**Background**
Households with hard floors gather dust daily, and many want it wiped without pushing a mop or paying for a robot vacuum. We need a battery-powered disc floor cleaner that wanders by itself, dragging a microfibre cloth. There is no suction, app or programming. The maker is a plastics moulder with a hand assembly line.

**Goals**
- A 230 mm disc that passes a 260 mm gap between chair legs and goes under furniture 75 mm clear of the floor.
- Wipes a track at least 180 mm wide.
- Travels at 0.15 m/s or more at 6 V.
- Runs 10 hours on one set of cells, drawing about 0.7 W at its rated load.
- Frees itself from a wall or chair leg within 5 seconds, unaided.
- Ex-works cost under 4 US dollars without cells, at 200,000 a year.

**Constraints**
- Mass with cells: 450 g at most.
- Four AA cells (IEC LR6, up to 14.5 x 50.5 mm) give 6 V. They must be out of reach without a tool. One cell put in backwards must do no harm.
- The cloth is microfibre terry, 250 g/m², 2 mm thick when free, cut to suit. With its dust it weighs up to 15 g. The user changes it by hand.
- Left jammed and switched on, it must not overheat.
- It withstands a hand pressing the middle of the shell with 100 N, a finger pulling any free-running wheel with 50 N, and 20 N on the switch at the end of its travel.
- Dry indoor floors, with dust and lint.
- The drive wheels must be guarded in the packing.
- Moulds open in a straight line, without side slides. The line has screwdrivers, small hand presses and soldering irons.

---

**Turning away from a wall without a brain**

The hard target is getting off a wall in 5 seconds for under 4 dollars. Two driven wheels with two motors, a bumper switch and a controller board would do it, but the second motor and the board eat the cost aim. The other way is one motor and a turret that swivels when the disc is blocked. That needs no sensor, so I take it.

The motor could sit in the turret. But the turret turns endlessly and would wind up its leads, or need slip rings. So the motor stays in the body and drives down through the swivel's own axis. A vertical spindle runs inside the turret's neck, and a pair of equal mitre gears turns the axle. No wire enters the turret.

The spindle's torque also tries to turn the turret, and only the tyres' grip stops it. I put two wheels on one axle, 25.5 mm apart, each 17 mm in diameter. For a thrust F, the harder-worked tyre carries F/2 + F x 8.5/25.5 = 0.83 F. At 370 g the cleaner weighs 3.6 N. The cloth takes about 0.7 N and the turret a little over half the rest, say 1.6 N, or 0.8 N per tyre. With a grip of 0.8 a tyre holds 0.64 N, so the heading holds up to 0.64/0.83 = 0.77 N. I estimate the drag of cloth and rollers at 0.35 N, so there is a factor of two. A 25 mm wheel would raise the share to 0.99 F and cut the limit to 0.65 N, so small wheels win.

At a wall the thrust rises, one tyre slips, and the other rolls round the spindle. The turret then turns at 1/(1 + 12.75/8.5) = 0.4 of the spindle's speed, and the disc leaves another way. The tyre must therefore not grip too well: I choose a hard TPE of 80 Shore A.

**Twenty to one, lying down**

Slipping takes 0.77 N x 8.5 mm = 6.5 mN m plus the swivel's friction, so I size for 10 mN m. A 130-size 6 V motor gives 0.83 mN m at 3,800 rpm. An 8-tooth pinion on a 32-tooth crown, then 8 teeth on 40, make 20:1. At an assumed 60% efficiency that is 0.83 x 20 x 0.6 = 10 mN m at 190 rpm, or 0.17 m/s. A worm would do it in one mesh, but at perhaps 40% it leaves 6.6 mN m.

The motor could stand on end above the gears, where the spindle's upper hub ends at 32.4 mm. Can and tags would then reach at least 32.4 + 25.1 + 4.4 = 61.9 mm. That may still fit under 75 with the shell above it, but a standing motor needs a mount of its own. Lying down, the motor has its axis in the gearbox's split, so two tubs trap it by its end bosses and flats, without a bracket. The crown is at 65 mm, 10 under the limit.

The gearbox is nylon, because shafts run in its plain greased holes. Motor pinion and spur gear are acetal with a nylon idler between them, so unlike plastics mesh there. The gearbox rests on an acetal washer through a narrow land of 4.7 mm mean radius. A wide land would lift the body whenever the turret cocks.

**A cloth sets the height**

Seventeen self-adhesive hook pads hold the cloth. Their tips must squeeze a 2 mm cloth slightly: I set them 1.8 mm above the floor. A pad stands 1.2 mm out of its shallow seat, which puts the base's underside at 3 mm. The outer pads lie on a 194 mm circle and reach 204 mm across.

A round body is right for the chair legs: a 230 mm square has a 325 mm diagonal and can stick in a 260 mm gap. The turret stands 53.5 mm ahead of the centre. Two free rollers stand 56.5 mm behind the centre, 110 mm apart, so the disc rests on a stable triangle. Each roller turns on a 2 mm steel pin that drops into seats from within. The seats are closed below, so a pull outward meets solid base, and a screwed cover takes the floor's push.

Shell and base are ABS, 1.5 and 1.6 mm thick. Together they have about 0.11 m² of skin, so one more millimetre would add some 115 g and pass the 450 g limit. Seven screws from below join them.

**Four cells and a jam**

The cells lie side by side at 15.3 mm pitch, in a bay between turret and rollers. Stamped, nickel-plated contacts stand behind ribs. A dimple reaches a plus pole between the ribs, but a reversed cell's flat end stops on them about 0.6 mm short, and the circuit stays open. The plus end's contact has no spring to hold it back. In a slot of 1 mm this 0.4 mm plate could creep 0.6 mm forward and touch, so that the other three cells charge the reversed one, which may leak or burst. So the ribs are 1.6 mm thick and leave a slot of only 0.6 mm. With the mould's draft the contact can then creep 0.3 mm at most. The door has two tabs, a folded latch and a screw; the screw answers the tool requirement.

Jammed, the motor would draw 6/13 = 0.46 A. A resettable fuse brings that to 6/(13 + 4.5 + 0.7) = 0.33 A and trips at 0.28 A. It still leaves about 37 mN m at the spindle for breaking loose. Cells too weak to trip it heat the motor slowly, so both gearbox halves have a window at the can.

Three 26 AWG leads run from fuse to slide switch, switch to motor and motor to minus. They are soldered, and glued between pairs of pegs. A capacitor lies across the motor's tags.

**Making and putting together**

At 200,000 a year every plastic piece that is not bought is moulded. Each is split where it draws straight: the turret at the axle, the gearbox at the motor's axis, hubs and rollers round the tread. Axle and spindle are cold-headed and knurled. Pins, screws, motor, switch and fuse are bought.

The order matters at the spindle. Its lower gear goes on first. Then the upper turret half, washer and lower gearbox half go over it, and the upper gear is pressed on. Only then are the axle laid in and the lower turret half snapped on, so no press force passes through the teeth. Motor and idler follow, and the gearbox closes. Contacts, rollers, drive and switch go into the base, and the base into the shell. Pads, cells, a test run, door and a push-on wheel cap finish it. For service, seven screws free the base.

**Check against the brief**

- Gap and height: met. It is 231.7 mm over the switch knob, and 65 mm high.
- Track: met, 204 mm over the pads.
- Speed: met on open floor, over 0.17 m/s at 6 V. The drag asks for 0.35 x 8.5 = 3 mN m, under a third of the rated torque, so the motor runs faster than 3,800 rpm even after the 0.3 V lost in fuse and cells. It falls as the cells run down.
- Power and running time: met. 6 V x 0.12 A = 0.7 W, and 10 hours take 1.2 Ah of an alkaline cell's roughly 2 Ah.
- Mass: met on the estimate of 370 g; to be weighed.
- Freeing itself: to be tested. I expect 0.4 to 4 seconds. If tyres and rim both grip with 1 or more, it can stay jammed until the fuse trips. That is the price of having no sensor. So before release the tyre's grip must be measured on common hard floors, and a compound that reaches 1 must give way to a harder one, at some loss of hold against drag.
- Jammed and left on: to be tested. On weak cells I estimate under 40 K of warming at the can.
- 100 N on the shell: to be tested. At 25 N per wheel the axle bends with 25 x 4.05 mm / 0.785 mm³ = 129 MPa at the middle of its seat, and its steel yields at about 180 MPa or more. The give of the shell, and of the gearbox floor that carries the turret's half, is not worked out and must be before release.
- 50 N on a roller: to be tested. Each pin end sees 25 x 1.5 / 0.785 = 48 MPa.
- 20 N on the switch: to be tested; two screws clamp it.
- Cells: met for size and tool. At 14.5 mm they fit the 15.3 mm pitch, at 50.5 mm they leave each spring 3.6 mm, where its four coils need 1.6, and the door is screwed. One reversed cell: to be tested. With the plus end's contact crept fully forward, 0.6 - 0.3 = 0.3 mm stays open between them.
- Cloth: met at 2 mm; 226 mm across it weighs about 9 g, which leaves 6 g for dust. The user peels it off the hooks by hand. Under 1.8 mm it wipes only where it sags, and over 2.3 mm it takes too much weight off the tyres.
- Dust and lint: to be tested. The gears run inside turret and gearbox, but lint can wind onto the axle in the 1.1 mm between turret and wheels, and onto the roller pins. A run on linty floors must settle whether these gaps need guards, which aren't in the model yet.
- Wheels guarded: met by the cap.
- Straight-opening moulds: met by the splits above. Only the tyre has an undercut, 0.35 mm deep in its bore, and it is soft enough to strip off the core.
- Cost: not costed. Moulded pieces, bought pieces and hand work must be added up against the 4 dollars before the moulds are ordered. One motor, no board, trapped parts and moulded bearings serve it.

design.py (build123d, millimetres) builds the pieces and their assembly, and ends with product, the parts list, where each made piece names the folder of its shop programs. Its other words: bodies: what moves as one, the first standing still; joins: how the copies of a body hold; joints: a tree, each at 0 in the pose drawn; holds_by: the pair that keeps a setting, or hand, or load; stops: copies that meet at the end of a range; couples: gears, screws, belts and cables; cables: drawn only; order: each copy with the way it comes from, and how far; show: about six seconds of the product at work; set: formed after fitting; beside: lies by the product; yearly: how many are made in a year; spec: the ratings, loads, sizes and flows of such a product; drives: what moves each axis; tools: tool points with their payload. Part 1 of 2:

FILE: design.py
"""Bump-and-go disc floor duster for four AA cells.

Pieces are drawn as the duster runs: Z up from the floor, Y forward to the turret."""
from math import acos, atan, atan2, cos, degrees, hypot, pi, radians, sin, tan

from build123d import *


# Hook pads
PAD_L, PAD_W, PAD_BACKING, PAD_HOOKS, PAD_SELVAGE, PAD_SINK = 20, 10, 0.6, 1.0, 2, 0.4
PAD_CIRCLE_R, PAD_ANGLES = 97, (34, 62, 90, 128, 164)
PAD_FROM_TURRET, PAD_SIDE_X, PAD_REAR_Y = 28.5, 47.5, -60

# The cloth that the user puts on is 250 g/m2 microfibre terry, 226 across, with a hole of 48 for the turret and two of 20 x 30 for the rollers.
# The pads press its pile on the floor with about 0.7 N of the duster's 3.8; between them it lies there by its own weight.
CLOTH_T, CLOTH_SQUEEZE = 2, 0.2  # its free thickness beyond the hooks' tips

# Body
RADIUS = 115
HEIGHT = 65
RIDE = (CLOTH_T - CLOTH_SQUEEZE) + (PAD_BACKING + PAD_HOOKS - PAD_SINK)  # floor to the base's underside
WALL = 1.6
DECK = RIDE + WALL
RIB = 1.0
DRAFT = 0.6
PLAY = 0.2  # running play of moulded pieces

# Shell
SHELL_WALL = 1.5
SHELL_LEAN = 2
SHOULDER_Z, SHOULDER_R = 51, 16
CROWN_R, CROWN_BLEND = 50, 150
FLUTES, FLUTE_R, FLUTE_DEPTH, FLUTE_Z = 52, 1.0, 0.4, RIDE + 6
LIP, LIP_Z = 1.0, RIDE + 5.5  # the rim is thinner round the base

# Base
BASE_R = 113
FLANGE_Z = RIDE + 5
RIB_HEIGHT, RING_RIB_R, GUSSET_L, GUSSET_HEIGHT = 3, 86, 12, 10
SCREW_CIRCLE_R = 100
SCREW_ANGLES = (0, 51.5, -51.5, 103, -103, 153, -153)
WELL_D, WELL_Z = 5.7, 28  # wide enough for a screw's head at the foot of its draft
BOSS_Z = WELL_Z + WALL
SCREW_D, SCREW_LENGTH, PILOT_D, CLEAR_D, BOSS_D = 2.6, 8, 2.1, 3.1, 5.5
WIRE_D, WIRE_PEG_D, WIRE_PEG_HEIGHT = 1.1, 2, 7

# Battery bay, for IEC LR6 (AA) cells
CELL_D, CELL_L, CELL_PITCH = 14.3, 50.3, 15.3
BAY_Y, BAY_W, BAY_L, BAY_Z = -13.7, 61.5, 56.4, RIDE + 16.4
BAY_REAR, BAY_FRONT = BAY_Y - BAY_L / 2, BAY_Y + BAY_L / 2
CELL_Z = BAY_Z - CELL_D / 2
LANES = [(k - 1.5) * CELL_PITCH for k in range(4)]
DIVIDERS = [(k - 1) * CELL_PITCH for k in range(3)]
DIVIDER_Z, DIVIDER_MIDDLE_L, DIVIDER_END_L, SPINE_HEIGHT = RIDE + 11.6, 18, 9, 2
KEEPER_Z, KEEPER_W, KEEPER_T, CONTACT_SLOT = RIDE + 6.6, 8.4, 1.6, 0.6  # a wider slot lets a contact creep to a reversed cell
CELL_MARK, CELL_MARK_POLE = (7.5, 23), (3.5, 3)
SIGN_Y, SIGN_D, SIGN_BAR = 17.5, 5.4, (3.4, 0.8)  # the plus and minus marks
STRIP, CONTACT_W, CONTACT_Z = 0.4, 10, RIDE + 4.5
DIMPLE_D, DIMPLE_H = 1.6, 1.2  # within a plus pole's reach, and out of a reversed cell's
TANG_W, TANG_L, EYE_L, EYE_D, TANG_BEND_R = 3, 2, 5, 1.2, STRIP
TANG_BEND_Y = BAY_Z + WALL + 0.25 - TANG_BEND_R - CELL_Z  # from the dimples to where a tang's bend begins
TANG_BEND_L = pi / 2 * (TANG_BEND_R + STRIP / 2)
EYE_AT = EYE_L - TANG_W / 2  # beyond the bend
SPRING_D, SPRING_WIRE, SPRING_COILS, SPRING_FREE = 5, 0.4, 4, 10
CONTACT_REACH = BAY_L / 2 - (BAY_Z - RIDE) * tan(radians(DRAFT))  # the bay's middle to a contact's back
SPRING_FITTED = 2 * (CONTACT_REACH - STRIP) - DIMPLE_H - CELL_L

# Battery door
RECESS_W, RECESS_L, DOOR_T, DOOR_GAP, DOOR_LIFT = 64, BAY_L + 2 * WALL, 1.4, 0.3, 0.25
RECESS_REAR, RECESS_FRONT = BAY_Y - RECESS_L / 2, BAY_Y + RECESS_L / 2
TAB_X, TAB_W, TAB_L, TAB_T = 11, 6, 2, 1.2
TAB_Z, TAB_WINDOW_Z = DECK + DOOR_LIFT, DECK + TAB_T + 0.9
EAR_X, EAR_Y, EAR_D, EAR_T, EAR_SINK_D = -15, -46, 7.4, 2.4, 4.6
DOOR_SCREW_D, DOOR_SCREW_LENGTH, DOOR_PILOT_D = 2.2, 8, 1.75
LATCH_X, LATCH_W, LATCH_T, LATCH_Z = 13.5, 8.2, 1.4, RIDE + 13
LATCH_FRONT, LATCH_REAR, LATCH_BARB, FOLD_R = -43.8, -48.6, 1.25, 2.1  # the latch lets go at about 4 N; its legs meet 0.6 further on
THUMB_W, THUMB_Y, THUMB_T = 5.5, -53.2, 1.2
POCKET_W, POCKET_Y, SHELF_Y, SHELF_Z = 9, -56.8, -48.9, RIDE + 3
CATCH_Z = SHELF_Z + WALL + DOOR_LIFT
PANELS = [(0, -18.1, 39, 12.4), (0, 0.4, 25.6, 13.2), (13.9, -35.6, 9.6, 10)]  # x, y, width, length
SLANT_PANEL, PANEL_DEPTH = (-20.4, -35, 15, 3.8, -53), 0.4  # x, y, length, width, angle
GRIP_RIB, GRIP_PITCH, ARROW_L = (6.5, 0.6), 1.2, 2.4  # in the panel by the latch
VENT = (23.4, 12.1, 8, 1)  # x, y, length, width
DOOR_RIB_Y = 14
DOOR_LIES_AT, DOOR_LIES_TURNED = (197, -30), -4.3

# Rollers
ROLLER_X, ROLLER_Y, ROLLER_D, ROLLER_W, ROLLER_HUB_D, ROLLER_HUB_W = 55, -56.5, 16, 7.2, 5, 12.6
ROLLER_Z = ROLLER_D / 2
ROLLER_WELL_W, ROLLER_WELL_L, ROLLER_WELL_DRAFT = 13.5, 22, 1.5
ROLLER_PIN_L, PIN_SEAT_L, PIN_SEAT_W = 18, 21.2, 4.6  # the pin, and the outside of its two seats
COVER_Z, COVER_ARCH_Z, COVER_SCREW_Y, COVER_EAR_D = RIDE + 8.5, ROLLER_D + 1.4, 14.8, 6.4
GATE_STEP_X, GATE_SINK = 0.7, 0.5
COVER_SCREWS = [(x, ROLLER_Y + y) for x in (-ROLLER_X, ROLLER_X) for y in (-COVER_SCREW_Y, COVER_SCREW_Y)]

# Turret
TURRET_Y, OPENING_D, CARRIER_D = 53.5, 40, 35
THIN = 1.4  # wall of the turret and the gearbox
WHEEL_D, WHEEL_W, WHEEL_Y, RIM_D, RIM_RIDGE = 17, 4.5, 12.75, 13, 0.35
TYRE_STRETCH = 0.5  # on its bore
AXLE_Z = WHEEL_D / 2
CARRIER_Z, NOTCH_W, NOTCH_Y = RIDE - 1.5, 18.6, 9.4
ROOF_Z, FLANGE_D = 18, 43
COLLAR_Z = ROOF_Z - 0.8
HOOK_X, HOOK_W, HOOK_T, HOOK_BARB, HOOK_Z = 8.5, 6.4, 1.2, 0.7, CARRIER_Z + 1.8
HOOK_SLOT_X, HOOK_WINDOW_X = 5.9, 11
LEDGE_Z, LEDGE_T = HOOK_Z + PLAY, 1.3
PEG_X, PEG_D, PEG_L = 15.2, 1.8, 2.4
NECK_D, NECK_Z = 6.4, 27.2
# The gearbox rests on the washer with a greased land, close round the neck so that a cocked turret hardly lifts the body
WASHER_D, WASHER_T, LAND_R = 13, 1.0, 4.7
CAP_D, CAP_HEIGHT, CAP_WALL, CAP_LIES_AT = 37.5, 10, 1.2, (268, -17)
CAP_RIBS, CAP_RIB_R, CAP_GRIP = 12, 0.5, 0.2

# Gears and shafts
SHAFT_D, PRESS_D, HUB_D = 2, 1.98, 4.6  # a pressed bore is stretched by 1%, and a straight knurl of 2.1 bites into it
JOURNAL_D = 3  # the spindle between its two gears
RUN_D, GEAR_RUN_D = SHAFT_D + PLAY, SHAFT_D + 0.15
MODULE, PRESSURE_ANGLE, THINNING = 0.5, 20, 0.06
PINION_TEETH, CROWN_TEETH, SPUR_TEETH, MITRE_TEETH = 8, 32, 40, 14
PINION_SHIFT, PINION_TIP_R, PINION_L = 0.35, 2.6, 4
PINION_COLLAR, PINION_COLLAR_D, PINION_SLIP_D = 4.5, 5.8, SHAFT_D + 0.04
CROWN_INNER_R, CROWN_OUTER_R, CROWN_TIP, CROWN_ROOT = 7.7, 9.1, 1.7, 2.8  # tip and root: from the motor's axis
MITRE_R, MITRE_FRONT, MITRE_BACK, MITRE_END = 4, 2.3, 5.8, 7.9  # front, back and end: from the cones' apex
SPUR_Z, SPUR_W, SPUR_HUB_L = 27.6, 3, 5
SPUR_HUB_Z = NECK_Z + PLAY
IDLER_X = 0.1 - MODULE * (PINION_TEETH + SPUR_TEETH) / 2  # under load, the bearings' play opens the mesh again
IDLER_Z, IDLER_TOP, IDLER_PIN_L, GATE_RING_R = 26.8, 35, 16, 4.5
SPINDLE_Z, SPINDLE_L = AXLE_Z + MITRE_FRONT, 26.5
JOURNAL = (MITRE_END - MITRE_FRONT, SPUR_HUB_Z - SPINDLE_Z)  # its shoulders, from the spindle's lower end
AXLE_L, SHAFT_CHAMFER, END_PLAY = 2 * WHEEL_Y + WHEEL_W, 0.3, 0.3
RATIO = CROWN_TEETH / PINION_TEETH * SPUR_TEETH / PINION_TEETH

# Motor, 130 size
MOTOR_D, MOTOR_FLATS, MOTOR_L, MOTOR_BOSS_D, MOTOR_SHAFT_L = 20.4, 15.4, 25.1, 6.15, 11.8
MOTOR_X, MOTOR_Z = IDLER_X - 18.3, 30  # its front face and its axis
TAG_R, TAG_ANGLE, TAG_L, TAG_T = 7.8, 12.5, 4.4, 0.3
MOTOR_NOSE, MOTOR_TAIL = 1.6, 2.1
DISC_D, DISC_T, LEG_D, LEG_PITCH, LEG_BACK = 5, 2.2, 0.5, 2.5, MOTOR_L + 3.4  # the capacitor
MOTOR_RPM, MOTOR_TORQUE, MOTOR_STALL, EFFICIENCY = 3800, 0.00083, 0.0043, 0.6

# Resettable fuse, MF-RX014/250 pattern
FUSE_W, FUSE_T, FUSE_PITCH, FUSE_LEG_L = 6.5, 3.8, 5.1, 10  # the legs' length from the body's middle

# Gearbox
BOX_R, BOX_W, BOX_DEPTH = 24, 23.8, 7.8
BOX_END, BOX_SCREW_LENGTH = MOTOR_X - MOTOR_L - END_PLAY - THIN, 10
LUG_R, LUG_ANGLE, LUG_X, LUG_Y, LUG_D, LUG_T, LUG_NECK = 27.6, 55, -46, 15.5, 8.6, 3, 6
LUGS = [(LUG_R * cos(radians(LUG_ANGLE)), s * LUG_R * sin(radians(LUG_ANGLE))) for s in (1, -1)] + [(LUG_X, s * LUG_Y) for s in (1, -1)]
BOX_PEGS, PEG_LUG_D = [(26.4, 0), (-33, 14.3)], 5.4
POST_Z = MOTOR_Z - THIN
BOX_VENT_L, BOX_VENT_W = 19, 9

# Slide switch, SS-12F15 pattern
SWITCH_Y, SWITCH_Z = -110.7, RIDE + 5.5  # the front of its plate, and its middle
SWITCH_W, SWITCH_H, SWITCH_DEPTH, SWITCH_PLATE, SWITCH_PLATE_T = 11, 5.6, 6, 19.5, 0.5
SWITCH_HOLE_X, SWITCH_BED_X = 7.5, 3
SWITCH_TOP, SWITCH_NIP, SWITCH_BOSS_D = SWITCH_Z + SWITCH_H / 2, 0.1, 5.3  # the bosses end a little under the switch's top
SWITCH_SCREWS = [(s * (SWITCH_W + SWITCH_BOSS_D + PLAY) / 2, SWITCH_Y + SWITCH_PLATE_T + (SWITCH_BOSS_D + PLAY) / 2) for s in (1, -1)]
SWITCH_SCREW_LENGTH, SCREW_PITCH, SCREW_WASHER_D, SCREW_WASHER_T = 6, 1.1, 7, 0.6
KNOB, KNOB_L, SWITCH_TRAVEL, SWITCH_PIN_L, RIM_TAB_W = 3, 6, 3, 3, 7

WIRE_PEGS = [(-44, 8, DECK), (-40, -30, DECK), (-26, -66, DECK), (0, -8, BAY_Z + WALL), (3, -76, DECK)]
# Bridges and end contacts as (x, +1 in front or -1 behind): they string the four cells in series.
BRIDGES = [(DIVIDERS[0], 1), (DIVIDERS[1], -1), (DIVIDERS[2], 1)]
ENDS = [(LANES[0], -1), (LANES[-1], -1)]
SPRING_ENDS = (1, -1, 1, -1)

ADD, CUT, KEEP, ASIDE = Mode.ADD, Mode.SUBTRACT, Mode.INTERSECT, Mode.PRIVATE
ON_FLOOR = (Align.CENTER, Align.CENTER, Align.MIN)


def lean(height, draft=DRAFT):
    return height * tan(radians(draft))


def block(x, y, width, length, z0, z1, mode=ADD, draft=DRAFT, r=0):
    """A block about x, y that has its sizes at z0 and narrows toward z1."""
    with BuildSketch(Plane.XY.offset(z0)) as plan:
        with Locations((x, y)):
            RectangleRounded(width, length, r) if r else Rectangle(width, length)
    return extrude(plan.sketch, z1 - z0, taper=draft, mode=mode)


def post(x, y, d, z0, z1, mode=ADD, draft=DRAFT):
    """A round post that has its diameter at z0 and narrows toward z1."""
    ends = [(d / 2, z0), (d / 2 - lean(abs(z1 - z0), draft), z1)]
    return turned([(0, z0), *ends, (0, z1)], x, y, mode)


def turned(points, x=0, y=0, mode=ADD, rounds=()):
    """A profile of (radius, z) revolved about the upright at x, y; rounds are (corner's index, radius)."""
    with BuildSketch(Plane((x, y, 0), (1, 0, 0), (0, -1, 0))) as profile:
        with BuildLine():
            Polyline(*points, close=True)
        make_face()
        for index, radius in rounds:
            fillet(profile.vertices().sort_by_distance((*points[index], 0))[0], radius)
    return revolve(profile.sketch, Axis((x, y, 0), (0, 0, 1)), mode=mode)


def slab(points, plane, thickness, mode=ADD, rounds=()):
    """An outline extruded to both sides of a plane."""
    with BuildSketch(plane) as outline:
        with BuildLine():
            Polyline(*points, close=True)
        make_face()
        for index, radius in rounds:
            fillet(outline.vertices().sort_by_distance((*points[index], 0))[0], radius)
    return extrude(outline.sketch, thickness / 2, both=True, mode=mode)


def rod(start, end, d, mode=ADD):
    way = Vector(end) - Vector(start)
    with BuildSketch(Plane(start, z_dir=way)) as section:
        Circle(d / 2)
    return extrude(section.sketch, way.length, mode=mode)


def lead_in(x, y, d, z, way):
    """A chamfer at the mouth of a hole that runs up (1) or down (-1) from z."""
    post(x, y, d + 0.6, z, z + way * 0.4, CUT, draft=45)


def pilot(x, y, mouth, end):
    """The cored hole of a thread-forming screw."""
    post(x, y, PILOT_D + 0.05, mouth, end, CUT)
    lead_in(x, y, PILOT_D + 0.2, mouth, 1 if end > mouth else -1)


def across(x, y=0):
    """The upright plane along Y through x, y."""
    return Plane((x, y, 0), (0, 1, 0), (1, 0, 0))


def polar(radius, angle):
    return radius * cos(angle), radius * sin(angle)


SCREWS = [polar(SCREW_CIRCLE_R, radians(90 + a)) for a in SCREW_ANGLES]
PADS = [Rot(0, 0, s * a) * Pos(0, PAD_CIRCLE_R) for a in PAD_ANGLES for s in (1, -1)]
PADS += [Pos(0, TURRET_Y) * Rot(0, 0, a) * Pos(0, PAD_FROM_TURRET) for a in (0, 90, 180, 270)]
PADS += [Pos(x, y) * Rot(0, 0, 90) for x, y in ((PAD_SIDE_X, 0), (-PAD_SIDE_X, 0), (0, PAD_REAR_Y))]


# ---------------------------------------------------------------- body
def dome(inset, mode=ADD):
    """The shell's skin, inset by so much: leaning wall, shoulder, slope and flat crown."""
    shoulder = RADIUS - lean(SHOULDER_Z - RIDE, SHELL_LEAN)
    slope = atan2(HEIGHT - SHOULDER_Z, shoulder - CROWN_R)
    corner = (shoulder - inset, SHOULDER_Z - inset * (1 - sin(slope)) / cos(slope))
    points = [(0, RIDE), (RADIUS - inset, RIDE), corner, (CROWN_R - inset * tan(slope / 2), HEIGHT - inset), (0, HEIGHT - inset)]
    return turned(points, mode=mode, rounds=[(2, SHOULDER_R - inset), (3, CROWN_BLEND - inset)])


def rim_notch(mode=CUT):
    return block(0, -RADIUS, RIM_TAB_W + 2 * PLAY, 6, RIDE, SWITCH_Z + KNOB / 2 + 0.5, mode, draft=1)


def make_shell():
    with BuildPart() as fittings:
        # screw bosses, each tied to the wall by a rib
        for x, y in SCREWS:
            post(x, y, BOSS_D + 2 * lean(HEIGHT - BOSS_Z), HEIGHT, BOSS_Z)
        tie = block(0, (SCREW_CIRCLE_R + RADIUS) / 2, RIB + 2 * lean(HEIGHT - BOSS_Z), RADIUS - SCREW_CIRCLE_R, HEIGHT, BOSS_Z + 4, ASIDE)
        add([tie.rotate(Axis.Z, a) for a in SCREW_ANGLES])
        dome(SHELL_WALL / 2, KEEP)
    with BuildPart() as shell:
        dome(0)
        dome(SHELL_WALL, CUT)
        lip = RADIUS - LIP - lean(LIP_Z - RIDE, SHELL_LEAN)
        turned([(0, RIDE), (RADIUS - LIP, RIDE), (lip, LIP_Z), (lip - 1, LIP_Z + 2), (0, LIP_Z + 2)], mode=CUT)
        add(fittings.part)
        for x, y in SCREWS:
            pilot(x, y, BOSS_Z, SHOULDER_Z + 0.5)
        # upright flutes round the wall, with the switch in place of the rear one
        axis_r = [RADIUS + FLUTE_R - FLUTE_DEPTH - lean(z - RIDE, SHELL_LEAN) for z in (FLUTE_Z, SHOULDER_Z)]
        flute = rod((0, axis_r[0], FLUTE_Z), (0, axis_r[1], SHOULDER_Z), 2 * FLUTE_R, ASIDE)
        add([flute.rotate(Axis.Z, k * 360 / FLUTES) for k in range(FLUTES) if 2 * k != FLUTES], mode=CUT)
        rim_notch()
    return shell.part


def roller_well(x, mode=CUT):
    return block(x, ROLLER_Y, ROLLER_WELL_W, ROLLER_WELL_L, RIDE, COVER_Z, mode, ROLLER_WELL_DRAFT, r=0.8)


def latch_pocket(mode=CUT):
    return block(LATCH_X, (SHELF_Y + RECESS_REAR) / 2, POCKET_W, RECESS_REAR - SHELF_Y, RIDE, LATCH_Z + 1, mode)


def make_base():
    with BuildPart() as base:
        # plate with its flange, and the tab that closes the shell's notch
        inner, top = BASE_R - WALL, BASE_R - lean(FLANGE_Z - RIDE, SHELL_LEAN)
        turned([(0, RIDE), (BASE_R, RIDE), (top, FLANGE_Z - 0.5), (top - 0.5, FLANGE_Z), (inner + 0.1, FLANGE_Z), (inner, DECK), (0, DECK)], rounds=[(5, 0.8)])
        block(0, WALL - RADIUS, RIM_TAB_W, 2 * WALL, RIDE, SWITCH_Z - KNOB / 2 - PLAY, draft=1, r=0.8)

        # ring and spoke ribs
        with BuildSketch(Plane.XY.offset(DECK)):
            Circle(RING_RIB_R + RIB / 2)
            Circle(RING_RIB_R - RIB / 2, mode=CUT)
            with Locations(*[Rot(0, 0, a) * Pos(0, BAY_FRONT) for a in SCREW_ANGLES]):
                Rectangle(RIB, inner + 0.5 - BAY_FRONT, align=(Align.CENTER, Align.MIN))
        extrude(amount=RIB_HEIGHT)

        # wells of the case screws
        for x, y in SCREWS:
            post(x, y, WELL_D + 2 * WALL, DECK, BOSS_Z)
            post(x, y, WELL_D, RIDE, WELL_Z, CUT, draft=0.5)
            post(x, y, CLEAR_D, WELL_Z, BOSS_Z, CUT, draft=0)

        # turret opening; its collar catches the turret's flange when the duster is lifted
        post(0, TURRET_Y, OPENING_D + 2 * WALL, DECK, COLLAR_Z)
        post(0, TURRET_Y, OPENING_D, RIDE, ROOF_Z, CUT)

        # gearbox posts with gussets
        for x, y in LUGS:
            post(x, TURRET_Y + y, BOSS_D + 2 * lean(POST_Z - DECK), DECK, POST_Z)
            block(x, TURRET_Y + y, GUSSET_L, RIB + 0.2, DECK, DECK + GUSSET_HEIGHT)
            pilot(x, TURRET_Y + y, POST_Z, DECK + 1.5)

        # roller wells; the pin drops in from within, into two seats that are closed below and at their ends
        for x in (ROLLER_X, -ROLLER_X):
            block(x, ROLLER_Y, ROLLER_WELL_W + 2 * WALL, ROLLER_WELL_L + 2 * WALL, DECK, COVER_Z, draft=ROLLER_WELL_DRAFT, r=0.8 + WALL)
            block(x, ROLLER_Y, PIN_SEAT_L, PIN_SEAT_W, DECK, COVER_Z)
            roller_well(x)
            reach, mouth = ROLLER_PIN_L / 2 + END_PLAY, RUN_D + 2 * lean(COVER_Z - ROLLER_Z)
            block(x, ROLLER_Y, 2 * reach, mouth, COVER_Z, ROLLER_Z, CUT)
            block(x, ROLLER_Y, 2 * reach + 0.6, mouth + 0.6, COVER_Z, COVER_Z - 0.4, CUT, draft=45)
            rod((x - reach + 0.1, ROLLER_Y, ROLLER_Z), (x + reach - 0.1, ROLLER_Y, ROLLER_Z), RUN_D - 0.1, CUT)
        for x, y in COVER_SCREWS:
            post(x, y, BOSS_D + 2 * lean(COVER_Z - DECK), DECK, COVER_Z)
            pilot(x, y, COVER_Z, DECK - 0.2)

        # battery bay from within: its box, the frame behind the door's ledge, the screw's boss and the latch's hood
        block(0, BAY_Y, BAY_W + 2 * WALL, RECESS_L, DECK, BAY_Z + WALL, r=1.5)
        block(0, BAY_Y, RECESS_W + 2 * WALL, RECESS_L + 2 * WALL, DECK, DECK + DOOR_T, r=2.5)
        post(EAR_X, EAR_Y, EAR_D + 2 * DOOR_GAP + 2 * WALL, DECK, DECK + EAR_T)
        post(EAR_X, EAR_Y, BOSS_D + 0.5, DECK, DECK + EAR_T + DOOR_SCREW_LENGTH)
        block(LATCH_X, (POCKET_Y + RECESS_REAR - WALL) / 2, POCKET_W + 2 * WALL, RECESS_REAR - POCKET_Y + WALL, DECK, SHELF_Z + WALL, r=1)
        block(LATCH_X, (SHELF_Y + BAY_REAR) / 2, POCKET_W + 2 * WALL, BAY_REAR - SHELF_Y - 0.2, DECK, LATCH_Z + 1 + WALL)
        # and from without: the room for the cells, the door's recess, the ear's seat, the latch's pocket and the tabs' slots
        block(0, BAY_Y, BAY_W, BAY_L, RIDE, BAY_Z, CUT)
        block(0, BAY_Y, RECESS_W, RECESS_L, RIDE, RIDE + DOOR_T, CUT, draft=0, r=1.3)
        with BuildSketch(Plane.XY.offset(RIDE)):
            with Locations((EAR_X, EAR_Y)):
                Circle(EAR_D / 2 + DOOR_GAP)
                Rectangle(EAR_D + 2 * DOOR_GAP, BAY_REAR - EAR_Y + 1, align=(Align.CENTER, Align.MIN))
        extrude(amount=EAR_T, mode=CUT)
        post(EAR_X, EAR_Y, DOOR_PILOT_D, RIDE, RIDE + EAR_T + DOOR_SCREW_LENGTH + 0.8, CUT, draft=0)
        block(LATCH_X, (POCKET_Y + RECESS_REAR) / 2, POCKET_W, RECESS_REAR - POCKET_Y, RIDE, SHELF_Z, CUT, r=1.3)
        latch_pocket()
        block(LATCH_X, RECESS_REAR, POCKET_W, 2, RIDE, RIDE + DOOR_T, CUT, draft=0)
        for x in (TAB_X, -TAB_X):
            block(x, RECESS_FRONT - 1, TAB_W + 2 * DOOR_GAP, 2, RIDE, DECK, CUT, draft=0)
            block(x, RECESS_FRONT, TAB_W + 2 * DOOR_GAP, 2 * (TAB_L + DOOR_GAP), DECK, TAB_WINDOW_Z, CUT, draft=0)

        # dividers between the cells, and the keepers behind which the contacts stand
        keeper = CONTACT_REACH - CONTACT_SLOT - KEEPER_T / 2
        outer = keeper - DIVIDER_END_L / 2
        for x in DIVIDERS:
            block(x, BAY_Y, RIB, 2 * keeper, BAY_Z, BAY_Z - SPINE_HEIGHT, draft=0)
            for y, length in ((0, DIVIDER_MIDDLE_L), (outer, DIVIDER_END_L), (-outer, DIVIDER_END_L)):
                block(x, BAY_Y + y, RIB + 0.1, length, BAY_Z, DIVIDER_Z)
        for end in (1, -1):
            for x in DIVIDERS:
                block(x, BAY_Y + end * keeper, KEEPER_W, KEEPER_T, BAY_Z, KEEPER_Z)
            for side in (1, -1):
                block(side * (2 * CELL_PITCH - KEEPER_W / 4 + 0.4), BAY_Y + end * keeper, KEEPER_W / 2 + 0.8, KEEPER_T, BAY_Z, KEEPER_Z)
        for x, end in BRIDGES + ENDS:
            block(x, BAY_Y + end * (CONTACT_REACH - CONTACT_SLOT / 2), TANG_W + PLAY, CONTACT_SLOT, BAY_Z, BAY_Z + WALL, CUT, draft=0)
        # a cell's outline in each lane's floor, between a plus and a minus, shows which way it lies
        with BuildSketch(Plane.XY.offset(BAY_Z)):
            for x, end in zip(LANES, SPRING_ENDS):
                with Locations((x, BAY_Y)):
                    Rectangle(*CELL_MARK)
                    with Locations((0, -end * (CELL_MARK[1] + 1) / 2)):
                        Rectangle(*CELL_MARK_POLE)
                    with Locations((0, SIGN_Y), (0, -SIGN_Y)):
                        Circle(SIGN_D / 2)
                        Rectangle(*SIGN_BAR, rotation=90, mode=CUT)
                    with Locations((0, -end * SIGN_Y)):
                        Rectangle(*SIGN_BAR, mode=CUT)
        extrude(amount=PANEL_DEPTH, mode=CUT)

        # seat of the switch: two bosses whose screws clamp it on two beds, and a front wall with the knob's notch
        for x, y in SWITCH_SCREWS:
            post(x, y, SWITCH_BOSS_D, DECK, SWITCH_TOP - SWITCH_NIP)
            pilot(x, y, SWITCH_TOP - SWITCH_NIP, DECK)
        for side in (1, -1):
            block(side * SWITCH_BED_X, SWITCH_Y + SWITCH_DEPTH / 2 - 0.5, RIB, SWITCH_DEPTH + 1, DECK, SWITCH_Z - SWITCH_H / 2, draft=0)
        block(0, SWITCH_Y - 0.9, 10, WALL, DECK, SWITCH_TOP)
        block(0, SWITCH_Y - 2, KNOB + SWITCH_TRAVEL + 1, 5, SWITCH_Z + SWITCH_H, SWITCH_Z - KNOB / 2 - PLAY, CUT)

        # pairs of pegs that hold the leads
        for x, y, z in WIRE_PEGS:
            for side in (1, -1):
                post(x + side * (WIRE_PEG_D + WIRE_D + 0.1) / 2, y, WIRE_PEG_D, z, z + WIRE_PEG_HEIGHT)

        # shallow seats of the hook pads
        with BuildSketch(Plane.XY.offset(RIDE)):
            with Locations(*PADS):
                Rectangle(PAD_L + 1, PAD_W + 1)
        extrude(amount=PAD_SINK, mode=CUT)
    return base.part


def roller_arch(grow, mode=ADD):
    """The room over a roller, grown by so much."""
    shrunk = 2 * lean(COVER_Z - RIDE, ROLLER_WELL_DRAFT)
    half, rise = (ROLLER_WELL_L - shrunk) / 2, COVER_ARCH_Z - COVER_Z
    radius = (half**2 + rise**2) / (2 * rise)
    with BuildPart() as arch:
        rod((-ROLLER_WELL_W, 0, COVER_ARCH_Z - radius), (ROLLER_WELL_W, 0, COVER_ARCH_Z - radius), 2 * (radius + grow))
        block(0, 0, ROLLER_WELL_W - shrunk + 2 * grow, 3 * radius, COVER_Z, COVER_ARCH_Z + 2 * WALL, KEEP, draft=1)
    if mode != ASIDE:
        add(arch.part, mode=mode)
    return arch.part


def make_roller_cover():
    """Closes a roller's well from within; its two tongues enter the pin's seats and take the roller's load"""
    with BuildPart() as cover:
        with BuildSketch(Plane.XY.offset(COVER_Z)):
            RectangleRounded(ROLLER_WELL_W + 2 * WALL, ROLLER_WELL_L + 2 * WALL + 1.5, 1)
            RectangleRounded(PIN_SEAT_L, PIN_SEAT_W, 0.8)
            SlotCenterToCenter(2 * COVER_SCREW_Y, COVER_EAR_D, rotation=90)
        extrude(amount=WALL)
        roller_arch(WALL)
        roller_arch(0, CUT)
        inner, outer, foot = ROLLER_WELL_W / 2, ROLLER_PIN_L / 2, ROLLER_Z + SHAFT_D / 2
        for side in (1, -1):
            block(side * (inner + outer) / 2, 0, outer - inner, SHAFT_D, COVER_Z, foot, draft=2)
            post(0, side * COVER_SCREW_Y, CLEAR_D, COVER_Z, COVER_Z + WALL, CUT, draft=0)
    return cover.part


def latch_fold(inset, mode=ADD):
    front, rear, top = LATCH_FRONT - inset, LATCH_REAR + inset, LATCH_Z - inset
    return slab([(front, RIDE), (rear, RIDE), (rear + 0.2, top), (front - 0.2, top)], across(LATCH_X), LATCH_W + 2, mode, [(2, FOLD_R - inset), (3, FOLD_R - inset)])


def make_battery_door():
    face, inside = RIDE, RIDE + DOOR_T
    with BuildPart() as latch:
        # the folded spring; its outer leg carries the thumb tab between two barbs
        latch_fold(0)
        latch_fold(LATCH_T, CUT)
        tip = LATCH_REAR - LATCH_BARB
        barb = [(LATCH_REAR + 0.5, CATCH_Z), (tip, CATCH_Z), (tip, CATCH_Z + 0.5), (LATCH_REAR + 0.5, CATCH_Z + 3.2)]
        for side in (1, -1):
            slab(barb, across(LATCH_X + side * (THUMB_W / 2 + 1.1)), 2)
        block(LATCH_X, LATCH_REAR, LATCH_W, 20, face, LATCH_Z + 1, KEEP)
    with BuildPart() as door:
        with BuildSketch(Plane.XY.offset(face)):
            with Locations((0, BAY_Y)):
                RectangleRounded(RECESS_W - 2 * DOOR_GAP, RECESS_L - 2 * DOOR_GAP, 1)
            with Locations((LATCH_X, RECESS_REAR)):
                Rectangle(LATCH_W - 0.6, 1.6)
        extrude(amount=DOOR_T)
        add(latch.part)
        block(LATCH_X, (THUMB_Y + LATCH_REAR + 0.5) / 2, THUMB_W, LATCH_REAR + 0.5 - THUMB_Y, face, face + THUMB_T, draft=0, r=0.4)
        # screw ear, sunk for the head
        with BuildSketch(Plane.XY.offset(face)):
            with Locations((EAR_X, EAR_Y)):
                Circle(EAR_D / 2)
                Rectangle(EAR_D, BAY_REAR - EAR_Y, align=(Align.CENTER, Align.MIN))
        extrude(amount=EAR_T)
        post(EAR_X, EAR_Y, EAR_SINK_D, face, face + EAR_T / 2, CUT, draft=0)
        post(EAR_X, EAR_Y, DOOR_SCREW_D + 0.4, face, face + EAR_T, CUT, draft=0)
        # two tabs that hook behind the base's plate
        edge, under = RECESS_FRONT - DOOR_GAP, TAB_Z
        tab = [(edge - 2, inside), (edge, inside), (edge, under), (edge + TAB_L, under), (edge + TAB_L, under + TAB_T - 0.4), (edge + TAB_L - 0.6, under + TAB_T), (edge - 2, under + TAB_T)]
        for x in (TAB_X, -TAB_X):
            with BuildPart():
                slab(tab, across(x), TAB_W)
                block(x, edge - 1, TAB_W, 2 * TAB_L + 2, inside, under + TAB_T, KEEP, draft=0, r=1.2)
        # two ribs keep the cells from rattling
        for y in (BAY_Y - DOOR_RIB_Y, BAY_Y + DOOR_RIB_Y):
            block(0, y, BAY_W - 4, RIB, inside, CELL_Z - CELL_D / 2 - 0.3, draft=0)
        # label panels, one with two grip ribs and an arrow, and the vent
        with BuildSketch(Plane.XY.offset(face)):
            for x, y, width, length in PANELS:
                with Locations((x, y)):
                    Rectangle(width, length)
            with Locations(SLANT_PANEL[:2]):
                SlotOverall(*SLANT_PANEL[2:])
            with Locations(PANELS[-1][:2]):
                with GridLocations(0, GRIP_PITCH, 1, 2):
                    Rectangle(*GRIP_RIB, mode=CUT)
                with Locations((0, GRIP_PITCH + GRIP_RIB[1] / 2)):
                    Trapezoid(GRIP_RIB[0], ARROW_L, 40, align=(Align.CENTER, Align.MIN), mode=CUT)
        extrude(amount=PANEL_DEPTH, mode=CUT)
        block(*VENT, face, inside, CUT, draft=0)
    return door.part


def make_turret_cap():
    """Pushed over the carrier, it guards the wheels in transit."""
    outer, inner, lid = CAP_D / 2, CARRIER_D / 2 + 0.15, CAP_HEIGHT - 0.2 - CAP_WALL
    with BuildPart() as cap:
        profile = [(0, CAP_HEIGHT), (outer - 2.6, CAP_HEIGHT), (outer - 2.4, CAP_HEIGHT - 0.2), (outer - 0.15, CAP_HEIGHT - 0.2), (outer, 0), (inner + 0.2, 0), (inner, 0.6), (inner - 0.1, lid), (0, lid)]
        turned(profile, rounds=[(3, 1.8), (7, 0.7)])
        # ribs with pointed ends grip the carrier
        for k in range(CAP_RIBS):
            place = polar(CARRIER_D / 2 - CAP_GRIP + CAP_RIB_R, 2 * pi * k / CAP_RIBS)
            turned([(0, 0.8), (CAP_RIB_R, 2.3), (CAP_RIB_R + 0.06, lid + 0.2), (0, lid + 0.2)], *place)
    return cap.part


# ---------------------------------------------------------------- turret and wheels
def carrier(inset, z, mode=ADD, draft=DRAFT):
    """The carrier's outline, a disc with two notches for the wheels, from the axle's level to z."""
    with BuildPart() as body:
        post(0, 0, CARRIER_D - 2 * inset, AXLE_Z, z, draft=draft)
        grown = 2 * lean(abs(z - AXLE_Z), draft)
        for side in (1, -1):
            block(0, side * (NOTCH_Y + 10), NOTCH_W + 2 * inset + grown, 20 + 2 * inset + grown, z, AXLE_Z, CUT, draft=draft)
    if mode != ASIDE:
        add(body.part, mode=mode)
    return body.part


def peg(x, y, z, way):
    turned([(0, z), (PEG_D / 2, z), (PEG_D / 2, z + way * (PEG_L - 0.4)), (PEG_D / 2 - 0.3, z + way * PEG_L), (0, z + way * PEG_L)], x, y)


def axle_seats():
    rod((0, -NOTCH_Y - 1, AXLE_Z), (0, NOTCH_Y + 1, AXLE_Z), RUN_D, CUT)


def hook_window(side, mode=CUT):
    """The way of the steel that forms a hook's catch."""
    top = ROOF_Z + THIN
    grown = lean(top - HOOK_Z)
    return block(side * (HOOK_X + HOOK_WINDOW_X) / 2, 0, HOOK_WINDOW_X - HOOK_X + 2 * grown, HOOK_W + 0.4 + 2 * grown, top, HOOK_Z, mode)


def make_turret_top():
    with BuildPart() as top:
        carrier(0, ROOF_Z, draft=-1)
        carrier(THIN, ROOF_Z, CUT)
        post(0, 0, FLANGE_D, ROOF_Z, ROOF_Z + THIN, draft=0)
        # the neck runs in the gearbox's sleeve, and the spindle in the neck
        thrust, tip = AXLE_Z + MITRE_END + 0.1, NECK_D / 2 - lean(NECK_Z - ROOF_Z - THIN)
        turned([(0, thrust), (HUB_D / 2 + 0.3, thrust), (NECK_D / 2, ROOF_Z), (NECK_D / 2, ROOF_Z + THIN), (tip, NECK_Z - 0.4), (tip - 0.4, NECK_Z), (0, NECK_Z)])
        post(0, 0, JOURNAL_D + PLAY + 2 * lean(NECK_Z - thrust), NECK_Z, thrust, CUT)
        lead_in(0, 0, JOURNAL_D, thrust, 1)
        for side in (1, -1):
            # a peg that locates the lower half, and a hook that holds it
            block(side * (PEG_X + 0.2), 0, 3.2, PEG_D + 0.5, ROOF_Z, AXLE_Z)
            peg(side * PEG_X, 0, AXLE_Z, -1)
            tip = CARRIER_Z + 0.1
            hook = [(HOOK_X - HOOK_T - 0.3, ROOF_Z), (HOOK_X - HOOK_T, tip), (HOOK_X - 0.1, tip), (HOOK_X + HOOK_BARB, HOOK_Z - 0.4), (HOOK_X + HOOK_BARB, ROOF_Z)]
            with BuildPart():
                slab([(side * x, z) for x, z in hook], Plane.XZ, HOOK_W + 1)
                block(side * HOOK_X, 0, 10, HOOK_W + 2 * lean(ROOF_Z - tip), ROOF_Z, tip, KEEP)
            hook_window(side)
        axle_seats()
    return top.part


def make_turret_bottom():
    floor = CARRIER_Z + THIN
    with BuildPart() as bottom:
        carrier(0, CARRIER_Z)
        carrier(THIN, floor, CUT)
        # saddle that keeps the axle's gear out of too deep a mesh
        block(0, PLAY + THIN / 2 - MITRE_FRONT, 5, THIN, floor, AXLE_Z)
        for side in (1, -1):
            block(side * (PEG_X - 0.2), 0, 4, 4.2, floor, AXLE_Z)
            post(side * PEG_X, 0, PEG_D + PLAY, AXLE_Z, floor + 0.5, CUT, draft=0)
            lead_in(side * PEG_X, 0, PEG_D, AXLE_Z, -1)
            # slot with the sunk ledge on which a hook catches
            ledge = HOOK_X + HOOK_BARB + 0.4
            block(side * (HOOK_SLOT_X + ledge) / 2, 0, ledge - HOOK_SLOT_X + 2.4, HOOK_W + 3, floor, LEDGE_Z + LEDGE_T, draft=0)
            block(side * (HOOK_SLOT_X + ledge) / 2, 0, ledge - HOOK_SLOT_X, HOOK_W + 0.6, CARRIER_Z, LEDGE_Z, CUT, draft=0)
            block(side * (HOOK_SLOT_X + HOOK_X + 0.1) / 2, 0, HOOK_X + 0.1 - HOOK_SLOT_X, HOOK_W + 0.6, CARRIER_Z, AXLE_Z, CUT, draft=0.5)
        axle_seats()
    return bottom.part


def make_thrust_washer():
    with BuildPart() as washer:
        with BuildSketch():
            Circle(WASHER_D / 2)
            Circle(NECK_D / 2 + PLAY, mode=CUT)
        extrude(amount=WASHER_T)
    return washer.part


def bore(d, z0, z1):
    """A hole along Z with a lead-in at each end."""
    turned([(0, z0), (d / 2 + 0.25, z0), (d / 2, z0 + 0.3), (d / 2, z1 - 0.3), (d / 2 + 0.25, z1), (0, z1)], mode=CUT)


def spool(rim_r, ridge, width, hub_d, hub_width, hole):
    """Rim, middle web and hub, parted round the middle of the tread."""
    half, inner = width / 2, rim_r - ridge - 1.2
    side = [(rim_r - ridge, half), (inner, half), (inner - 0.1, THIN / 2), (hub_d / 2 + 0.1, THIN / 2), (hub_d / 2, hub_width / 2), (0, hub_width / 2)]
    with BuildPart() as wheel:
        turned([(r, -z) for r, z in side[::-1]] + [(rim_r, 0)] + side, rounds=[(k, 0.4) for k in (2, 3, 5, 7, 9, 10)])
        bore(hole, -hub_width / 2, hub_width / 2)
    return wheel.part


def make_roller():
    with BuildPart() as roller:
        add(spool(ROLLER_D / 2, 0.05, ROLLER_W, ROLLER_HUB_D, ROLLER_HUB_W, RUN_D))
        end = ROLLER_HUB_W / 2
        post(0, 0, RUN_D + 2 * lean(ROLLER_HUB_W), -end, end, CUT)
        # a step in the hub's end keeps the gate's stub off the well's wall
        block(GATE_STEP_X + ROLLER_HUB_D / 2, 0, ROLLER_HUB_D, 2 * ROLLER_HUB_D, end, end - GATE_SINK, CUT, draft=10)
    return roller.part


def make_drive_hub():
    return spool(RIM_D / 2, RIM_RIDGE, WHEEL_W, HUB_D, WHEEL_W, PRESS_D)


def make_tyre():
    """Crowned, of a hard TPE (80 Shore A) that grips with 0.8 at most and so slips at a wall; drawn as moulded, before it is stretched over the hub's ridge."""
    half, seat = WHEEL_W / 2, (RIM_D - TYRE_STRETCH) / 2
    with BuildPart() as tyre:
        with BuildSketch(Plane.XZ):
            with BuildLine():
                Polyline((WHEEL_D / 2 - 1, half), (seat - RIM_RIDGE, half), (seat, 0), (seat - RIM_RIDGE, -half), (WHEEL_D / 2 - 1, -half))
                ThreePointArc((WHEEL_D / 2 - 1, -half), (WHEEL_D / 2, 0), (WHEEL_D / 2 - 1, half))
            make_face()
        revolve(axis=Axis.Z)
    return tyre.part


def shaft_profile(length):
    r = SHAFT_D / 2
    return [(0, 0), (r - SHAFT_CHAMFER, 0), (r, SHAFT_CHAMFER), (r, length - SHAFT_CHAMFER), (r - SHAFT_CHAMFER, length), (0, length)]


def spindle_profile():
    plain, (low, high), r = shaft_profile(SPINDLE_L), JOURNAL, SHAFT_D / 2
    return plain[:3] + [(r, low - 0.1), (r + 0.1, low), (JOURNAL_D / 2, low), (JOURNAL_D / 2, high), (r + 0.1, high), (r, high + 0.1)] + plain[3:]


def make_axle():
    """Knurled under both wheels and the gear, and smooth in its seats."""
    with BuildPart() as axle:
        turned(shaft_profile(AXLE_L))
    return axle.part


def make_spindle():
    """Knurled under both gears, which stop on the journal's shoulders and so leave the neck 0.3 of end play"""
    with BuildPart() as spindle:
        turned(spindle_profile())
    return spindle.part


# ---------------------------------------------------------------- gears
def half_tooth(teeth, shift, radius):
    """Half the angle that an involute tooth fills at a radius; below the base circle its flank is radial."""
    alpha, pitch_r = radians(PRESSURE_ANGLE), MODULE * teeth / 2
    there = acos(min(1, pitch_r * cos(alpha) / radius))
    thickness = MODULE * (pi / 2 + 2 * shift * tan(alpha)) - THINNING
    return thickness / (2 * pitch_r) + tan(alpha) - alpha - tan(there) + there


def spur_outline(teeth, shift, tip_r, z):
    pitch_r = MODULE * teeth / 2
    root_r = pitch_r + MODULE * (shift - 1.25)
    foot_r = max(pitch_r * cos(radians(PRESSURE_ANGLE)), root_r + 0.1)
    with BuildSketch(Plane.XY.offset(z)) as outline:
        with BuildLine():
            for k in range(teeth):
                at = lambda r, side, k=k: polar(r, 2 * pi * k / teeth + side * half_tooth(teeth, shift, r))
                for side in (1, -1):
                    Line(at(root_r, side), at(foot_r, side))
                    ThreePointArc(at(foot_r, side), at((foot_r + tip_r) / 2, side), at(tip_r, side))
                Line(at(tip_r, -1), at(tip_r, 1))
                Line(at(root_r, 1), at(root_r, -1, k + 1))
        make_face()
    return outline.sketch


def make_motor_pinion():
    """Only the thick collar grips the shaft's knurl; the thin rim under the teeth is a slip fit on its plain end."""
    with BuildPart() as pinion:
        extrude(spur_outline(PINION_TEETH, PINION_SHIFT, PINION_TIP_R, 0), PINION_L, dir=(0, 0, 1))
        post(0, 0, PINION_COLLAR_D, -PINION_COLLAR, 0)
        post(0, 0, PRESS_D, -PINION_COLLAR, PINION_L, CUT, draft=0)
        post(0, 0, PINION_SLIP_D, -0.5, PINION_L, CUT, draft=0)
        lead_in(0, 0, PRESS_D, -PINION_COLLAR, 1)
    return pinion.part


def make_spur_gear():
    tip_r, rim_r = MODULE * (SPUR_TEETH / 2 + 1 - PINION_SHIFT), MODULE * SPUR_TEETH / 2 - 2.1
    sunk = (SPUR_W - THIN) / 2
    with BuildPart() as spur:
        extrude(spur_outline(SPUR_TEETH, -PINION_SHIFT, tip_r, SPUR_Z), SPUR_W, dir=(0, 0, 1))
        post(0, 0, 2 * rim_r, SPUR_Z, SPUR_Z + sunk, CUT, draft=10)
        post(0, 0, 2 * rim_r, SPUR_Z + SPUR_W, SPUR_Z + SPUR_W - sunk, CUT, draft=10)
        post(0, 0, HUB_D, SPUR_HUB_Z, SPUR_HUB_Z + SPUR_HUB_L, draft=0)
        bore(PRESS_D, SPUR_HUB_Z, SPUR_HUB_Z + SPUR_HUB_L)
    return spur.part


def crown_section(radius):
    """At each radius a crown tooth is the rack that rolls on the motor's pinion there."""
    rolling_r = radius * PINION_TEETH / CROWN_TEETH
    slope = tan(acos(MODULE * PINION_TEETH / 2 * cos(radians(PRESSURE_ANGLE)) / rolling_r))
    half = pi * radius / CROWN_TEETH - rolling_r * half_tooth(PINION_TEETH, PINION_SHIFT, rolling_r) - THINNING
    tip, root = (half + (depth - rolling_r) * slope for depth in (CROWN_TIP, CROWN_ROOT))
    with BuildSketch(Plane.YZ.offset(radius)) as section:
        with BuildLine():
            Polyline((-tip, MOTOR_Z + CROWN_TIP), (tip, MOTOR_Z + CROWN_TIP), (root, MOTOR_Z + CROWN_ROOT), (-root, MOTOR_Z + CROWN_ROOT), close=True)
        make_face()
    return section.sketch


def make_idler_gear():
    """A crown gear and a pinion in one."""
    back = MOTOR_Z + CROWN_ROOT
    with BuildPart() as idler:
        turned([(0, back), (CROWN_OUTER_R + 0.15, back), (CROWN_OUTER_R + 0.15, back + THIN), (HUB_D / 2, back + THIN), (HUB_D / 2, IDLER_TOP), (0, IDLER_TOP)], rounds=[(3, 0.4)])
        # a ring on the crown's back takes the gate, well clear of the hub's running end
        turned([(GATE_RING_R - 0.7, back + THIN), (GATE_RING_R - 0.6, IDLER_TOP), (GATE_RING_R + 0.6, IDLER_TOP), (GATE_RING_R + 0.7, back + THIN)])
        extrude(spur_outline(PINION_TEETH, PINION_SHIFT, PINION_TIP_R, IDLER_Z), back - IDLER_Z, dir=(0, 0, 1))
        tooth = loft([crown_section(r) for r in (CROWN_INNER_R, (CROWN_INNER_R + CROWN_OUTER_R) / 2, CROWN_OUTER_R)], mode=ASIDE)
        add([tooth.rotate(Axis.Z, (k + 0.5) * 360 / CROWN_TEETH) for k in range(CROWN_TEETH)])
        post(0, 0, GEAR_RUN_D, IDLER_Z, IDLER_TOP, CUT, draft=0)
    return idler.part


def mitre_section(size):
    """A tooth on the back cone, scaled about the apex."""
    virtual, pitch_r = MITRE_TEETH * 2 ** 0.5, MODULE * MITRE_TEETH / 2
    back_r = MODULE * virtual / 2
    plane = Plane((size * pitch_r, 0, size * pitch_r), (1, 0, -1), (1, 0, 1))
    def at(height, side):
        u, v = polar(back_r + height * MODULE, side * half_tooth(virtual, 0, back_r + height * MODULE))
        return size * (u - back_r), size * v
    with BuildSketch(plane) as section:
        with BuildLine():
            for side in (1, -1):
                foot = (-1.7 * MODULE * size, at(-0.55, side)[1] * 1.12)
                Line(foot, at(-0.55, side))
                ThreePointArc(at(-0.55, side), at(0.25, side), at(0.9, side))
            Line(at(0.9, -1), at(0.9, 1))
            Line((foot[0], foot[1]), (foot[0], -foot[1]))
        make_face()
    return section.sketch


def make_mitre_gear():
    """Its origin is the apex of the pitch cone; the teeth are backed by the body, so that they draw along the axis."""
    root = tan(pi / 4 - atan(1.25 * 2 ** 0.5 / MITRE_TEETH))
    with BuildPart() as gear:
        turned([(0, 0), (MITRE_BACK * root, MITRE_BACK), (0, MITRE_BACK)])
        tooth = loft([mitre_section(0.5), mitre_section(1.45)], ruled=True, mode=ASIDE)
        add([tooth.rotate(Axis.Z, k * 360 / MITRE_TEETH) for k in range(MITRE_TEETH)])
        post(0, 0, 2 * MITRE_R, MITRE_BACK, MITRE_FRONT, KEEP, draft=1)
        post(0, 0, HUB_D, MITRE_BACK, MITRE_END, draft=0)
        bore(PRESS_D, MITRE_FRONT, MITRE_END)
    return gear.part


# ---------------------------------------------------------------- gearbox
def tag_window(side, way, mode=CUT):
    return block(BOX_END + THIN / 2, side * (TAG_R - 0.2), THIN + 1, 3.4, MOTOR_Z, MOTOR_Z + way * 2.8, mode, draft=2)

def gearbox_half(way):
    """A tub from the split at the motor's axis, upward (1) or downward (-1), with its lugs and the motor's seats."""
    floor, back = MOTOR_Z + way * BOX_DEPTH, MOTOR_Z + way * (BOX_DEPTH + THIN)
    with BuildPart() as half:
        turned([(0, MOTOR_Z), (BOX_R, MOTOR_Z), (BOX_R - lean(BOX_DEPTH + THIN, 1), back), (0, back)], rounds=[(2, 1.5)])
        block(BOX_END / 2, 0, -BOX_END, BOX_W, MOTOR_Z, back, r=2)
        for places, d, thickness in ((LUGS, LUG_D, THIN if way > 0 else LUG_T), (BOX_PEGS, PEG_LUG_D, THIN)):
            with BuildSketch(Plane.XY.offset(MOTOR_Z)):
                for x, y in places:
                    with Locations(Pos(x, y) * Rot(0, 0, degrees(atan2(y, max(x, 0))))):
                        Circle(d / 2)
                        Rectangle(LUG_NECK, d, align=(Align.MAX, Align.CENTER))
            extrude(amount=way * thickness)
        turned([(0, MOTOR_Z), (BOX_R - THIN, MOTOR_Z), (BOX_R - THIN - lean(BOX_DEPTH, 1), floor), (0, floor)], mode=CUT, rounds=[(2, 0.6)])
        block((BOX_END + THIN) / 2, 0, -BOX_END - THIN, BOX_W - 2 * THIN, MOTOR_Z, floor, CUT, r=0.6)
        block(MOTOR_X + END_PLAY + THIN / 2, 0, THIN + 2 * lean(BOX_DEPTH), BOX_W - THIN, floor, MOTOR_Z)
        rod((BOX_END - 1, 0, MOTOR_Z), (MOTOR_X + 3, 0, MOTOR_Z), MOTOR_BOSS_D + 0.1, CUT)
        for side in (1, -1):
            tag_window(side, way)
        # a window lets the air at the motor's can
        block(MOTOR_X - MOTOR_L / 2, 0, BOX_VENT_L, BOX_VENT_W, back, floor, CUT, r=2)
        for x, y in LUGS:
            post(x, y, CLEAR_D, MOTOR_Z, MOTOR_Z + way * LUG_T, CUT, draft=0)
    return half.part


def make_gearbox_bottom():
    floor, under = MOTOR_Z - BOX_DEPTH, MOTOR_Z - BOX_DEPTH - THIN
    with BuildPart() as bottom:
        add(gearbox_half(-1))
        land = ROOF_Z + THIN + WASHER_T
        turned([(LAND_R - 1, under), (LAND_R - 0.7, land), (LAND_R + 0.7, land), (LAND_R + 1, under)])
        post(0, 0, NECK_D + PLAY + 2 * THIN + 0.1, floor, NECK_Z - PLAY, draft=1)
        post(0, 0, NECK_D + PLAY, under, NECK_Z, CUT)
        lead_in(0, 0, NECK_D + PLAY, under, 1)
        post(IDLER_X, 0, HUB_D + 0.1, floor, IDLER_Z - END_PLAY)
        post(IDLER_X, 0, RUN_D, IDLER_Z, MOTOR_Z - IDLER_PIN_L / 2, CUT)
        lead_in(IDLER_X, 0, RUN_D, IDLER_Z - END_PLAY, -1)
        for x, y in LUGS:
            post(x, y, BOSS_D + 0.8, MOTOR_Z - LUG_T, POST_Z, CUT, draft=4)
        for x, y in BOX_PEGS:
            peg(x, y, MOTOR_Z, 1)
    return bottom.part


def make_gearbox_top():
    ceiling = MOTOR_Z + BOX_DEPTH
    with BuildPart() as top:
        add(gearbox_half(1))
        # the spur stays clear of its boss; the crown's teeth press the idler up against its own
        for x, z in ((0, SPUR_HUB_Z + SPUR_HUB_L + 2 * END_PLAY), (IDLER_X, IDLER_TOP + 0.05)):
            post(x, 0, HUB_D, ceiling, z)
            post(x, 0, GEAR_RUN_D, z, ceiling + 0.5, CUT, draft=0)
            lead_in(x, 0, GEAR_RUN_D, z, 1)
        for x, y in BOX_PEGS:
            post(x, y, PEG_D + PLAY, MOTOR_Z, MOTOR_Z + THIN, CUT, draft=0)
            lead_in(x, y, PEG_D, MOTOR_Z, 1)
    return top.part


# ---------------------------------------------------------------- contacts
def contact_outline(bridge):
    """Corners and their radii in the flat, about the middle of the dimples; the tang points along +Y, through the bay's floor."""
    half = (CONTACT_W + bridge * CELL_PITCH) / 2
    low, high, tip = CONTACT_Z - CELL_Z, BAY_Z - CELL_Z, TANG_BEND_Y + TANG_BEND_L + (TANG_L if bridge else EYE_L)
    side = [(half, low, 1.5), (half, high, 0.8), (TANG_W / 2, high, 0.2), (TANG_W / 2, tip, 0.8)]
    return side + [(-x, y, r) for x, y, r in side[::-1]]


def contact_blank(bridge):
    outline = contact_outline(bridge)
    with BuildPart() as plate:
        slab([p[:2] for p in outline], Plane.XY.offset(STRIP / 2), STRIP, rounds=[(k, p[2]) for k, p in enumerate(outline)])
        # a dimple meets a cell's plus pole, or centres a spring
        for x in (CELL_PITCH / 2, -CELL_PITCH / 2) if bridge else (0,):
            post(x, 0, DIMPLE_D + 2 * DIMPLE_H, STRIP, STRIP + DIMPLE_H, draft=45)
            post(x, 0, DIMPLE_D + 2 * DIMPLE_H, 0, DIMPLE_H, CUT, draft=45)
        if not bridge:
            post(0, TANG_BEND_Y + TANG_BEND_L + EYE_AT, EYE_D, 0, STRIP, CUT, draft=0)
    return plate.part


def contact(bridge):
    """As fitted: the tang is bent over the bay's wall"""
    blank, bend = contact_blank(bridge), Axis((0, TANG_BEND_Y, -TANG_BEND_R), (-1, 0, 0))
    with BuildPart() as tip:
        add(blank)
        split(bisect_by=Plane.XZ.offset(-TANG_BEND_Y - TANG_BEND_L), keep=Keep.BOTTOM)
    with BuildPart() as plate:
        add(blank)
        split(bisect_by=Plane.XZ.offset(-TANG_BEND_Y), keep=Keep.TOP)
        revolve(plate.faces().sort_by(Axis.Y)[-1], bend, 90)
        add(tip.part.translate((0, -TANG_BEND_L, 0)).rotate(bend, 90))
    return plate.part


def make_bridge_contact():
    return contact(True)


def make_end_contact():
    return contact(False)


def make_cell_spring():
    with BuildPart() as spring:
        with BuildSketch():
            Circle(SPRING_D / 2)
            Circle(SPRING_D / 2 - SPRING_WIRE, mode=CUT)
        extrude(amount=SPRING_FITTED)
    return spring.part


# ---------------------------------------------------------------- bought pieces
def make_hook_pad():
    with BuildPart() as pad:
        Box(PAD_L, PAD_W, PAD_BACKING, align=ON_FLOOR)
        Box(PAD_L - 2 * PAD_SELVAGE, PAD_W, PAD_BACKING + PAD_HOOKS, align=ON_FLOOR)
    return pad.part


def make_cell():
    r = CELL_D / 2
    with BuildPart() as cell:
        turned([(0, 0), (r - 0.4, 0), (r, 0.5), (r, CELL_L - 1.7), (r - 0.4, CELL_L - 1.2), (2.55, CELL_L - 1.2), (2.55, CELL_L), (0, CELL_L)])
    return cell.part


def make_motor():
    with BuildPart() as motor:
        post(0, 0, MOTOR_D, 0, -MOTOR_L, draft=0)
        fillet(motor.edges().sort_by(Axis.Z)[-1], 0.8)
        block(0, 0, MOTOR_D + 1, MOTOR_FLATS, 0, -MOTOR_L, KEEP, draft=0)
        post(0, 0, MOTOR_BOSS_D, MOTOR_NOSE, -MOTOR_L - MOTOR_TAIL, draft=0)
        post(0, 0, SHAFT_D + 0.06, MOTOR_NOSE, -MOTOR_L, CUT, draft=0)
        with Locations(*[Rot(0, 0, TAG_ANGLE) * Pos(s * TAG_R, 0, -MOTOR_L - TAG_L) for s in (1, -1)]):
            Box(1.6, TAG_T, TAG_L, align=ON_FLOOR)
    return motor.part


def make_motor_shaft():  # the knurl under the pinion's collar is drawn plain
    with BuildPart() as shaft:
        post(0, 0, SHAFT_D, 0.1 - MOTOR_L, MOTOR_SHAFT_L, draft=0)
        chamfer(shaft.edges().sort_by(Axis.Z)[-1], SHAFT_CHAMFER)
    return shaft.part


def make_capacitor():
    with BuildPart() as capacitor:
        rod((0, -DISC_T / 2, -4), (0, DISC_T / 2, -4), DISC_D)
        fillet(capacitor.edges().filter_by(GeomType.CIRCLE), 0.9)
        for side in (1, -1):
            rod((side * LEG_PITCH / 2, 0, -3), (side * LEG_PITCH / 2, 0, 0.3), LEG_D * 0.9)
            rod((side * 0.9, 0, 0), (side * (TAG_R + 1.2), 0, 0), LEG_D)
    return capacitor.part


def make_fuse():
    with BuildPart() as fuse:
        Box(FUSE_W, FUSE_W, FUSE_T)
        fillet(fuse.edges(), 1.2)
        for side in (1, -1):
            rod((side * FUSE_PITCH / 2, 0, 0), (side * FUSE_PITCH / 2, FUSE_LEG_L, 0), LEG_D)
    return fuse.part
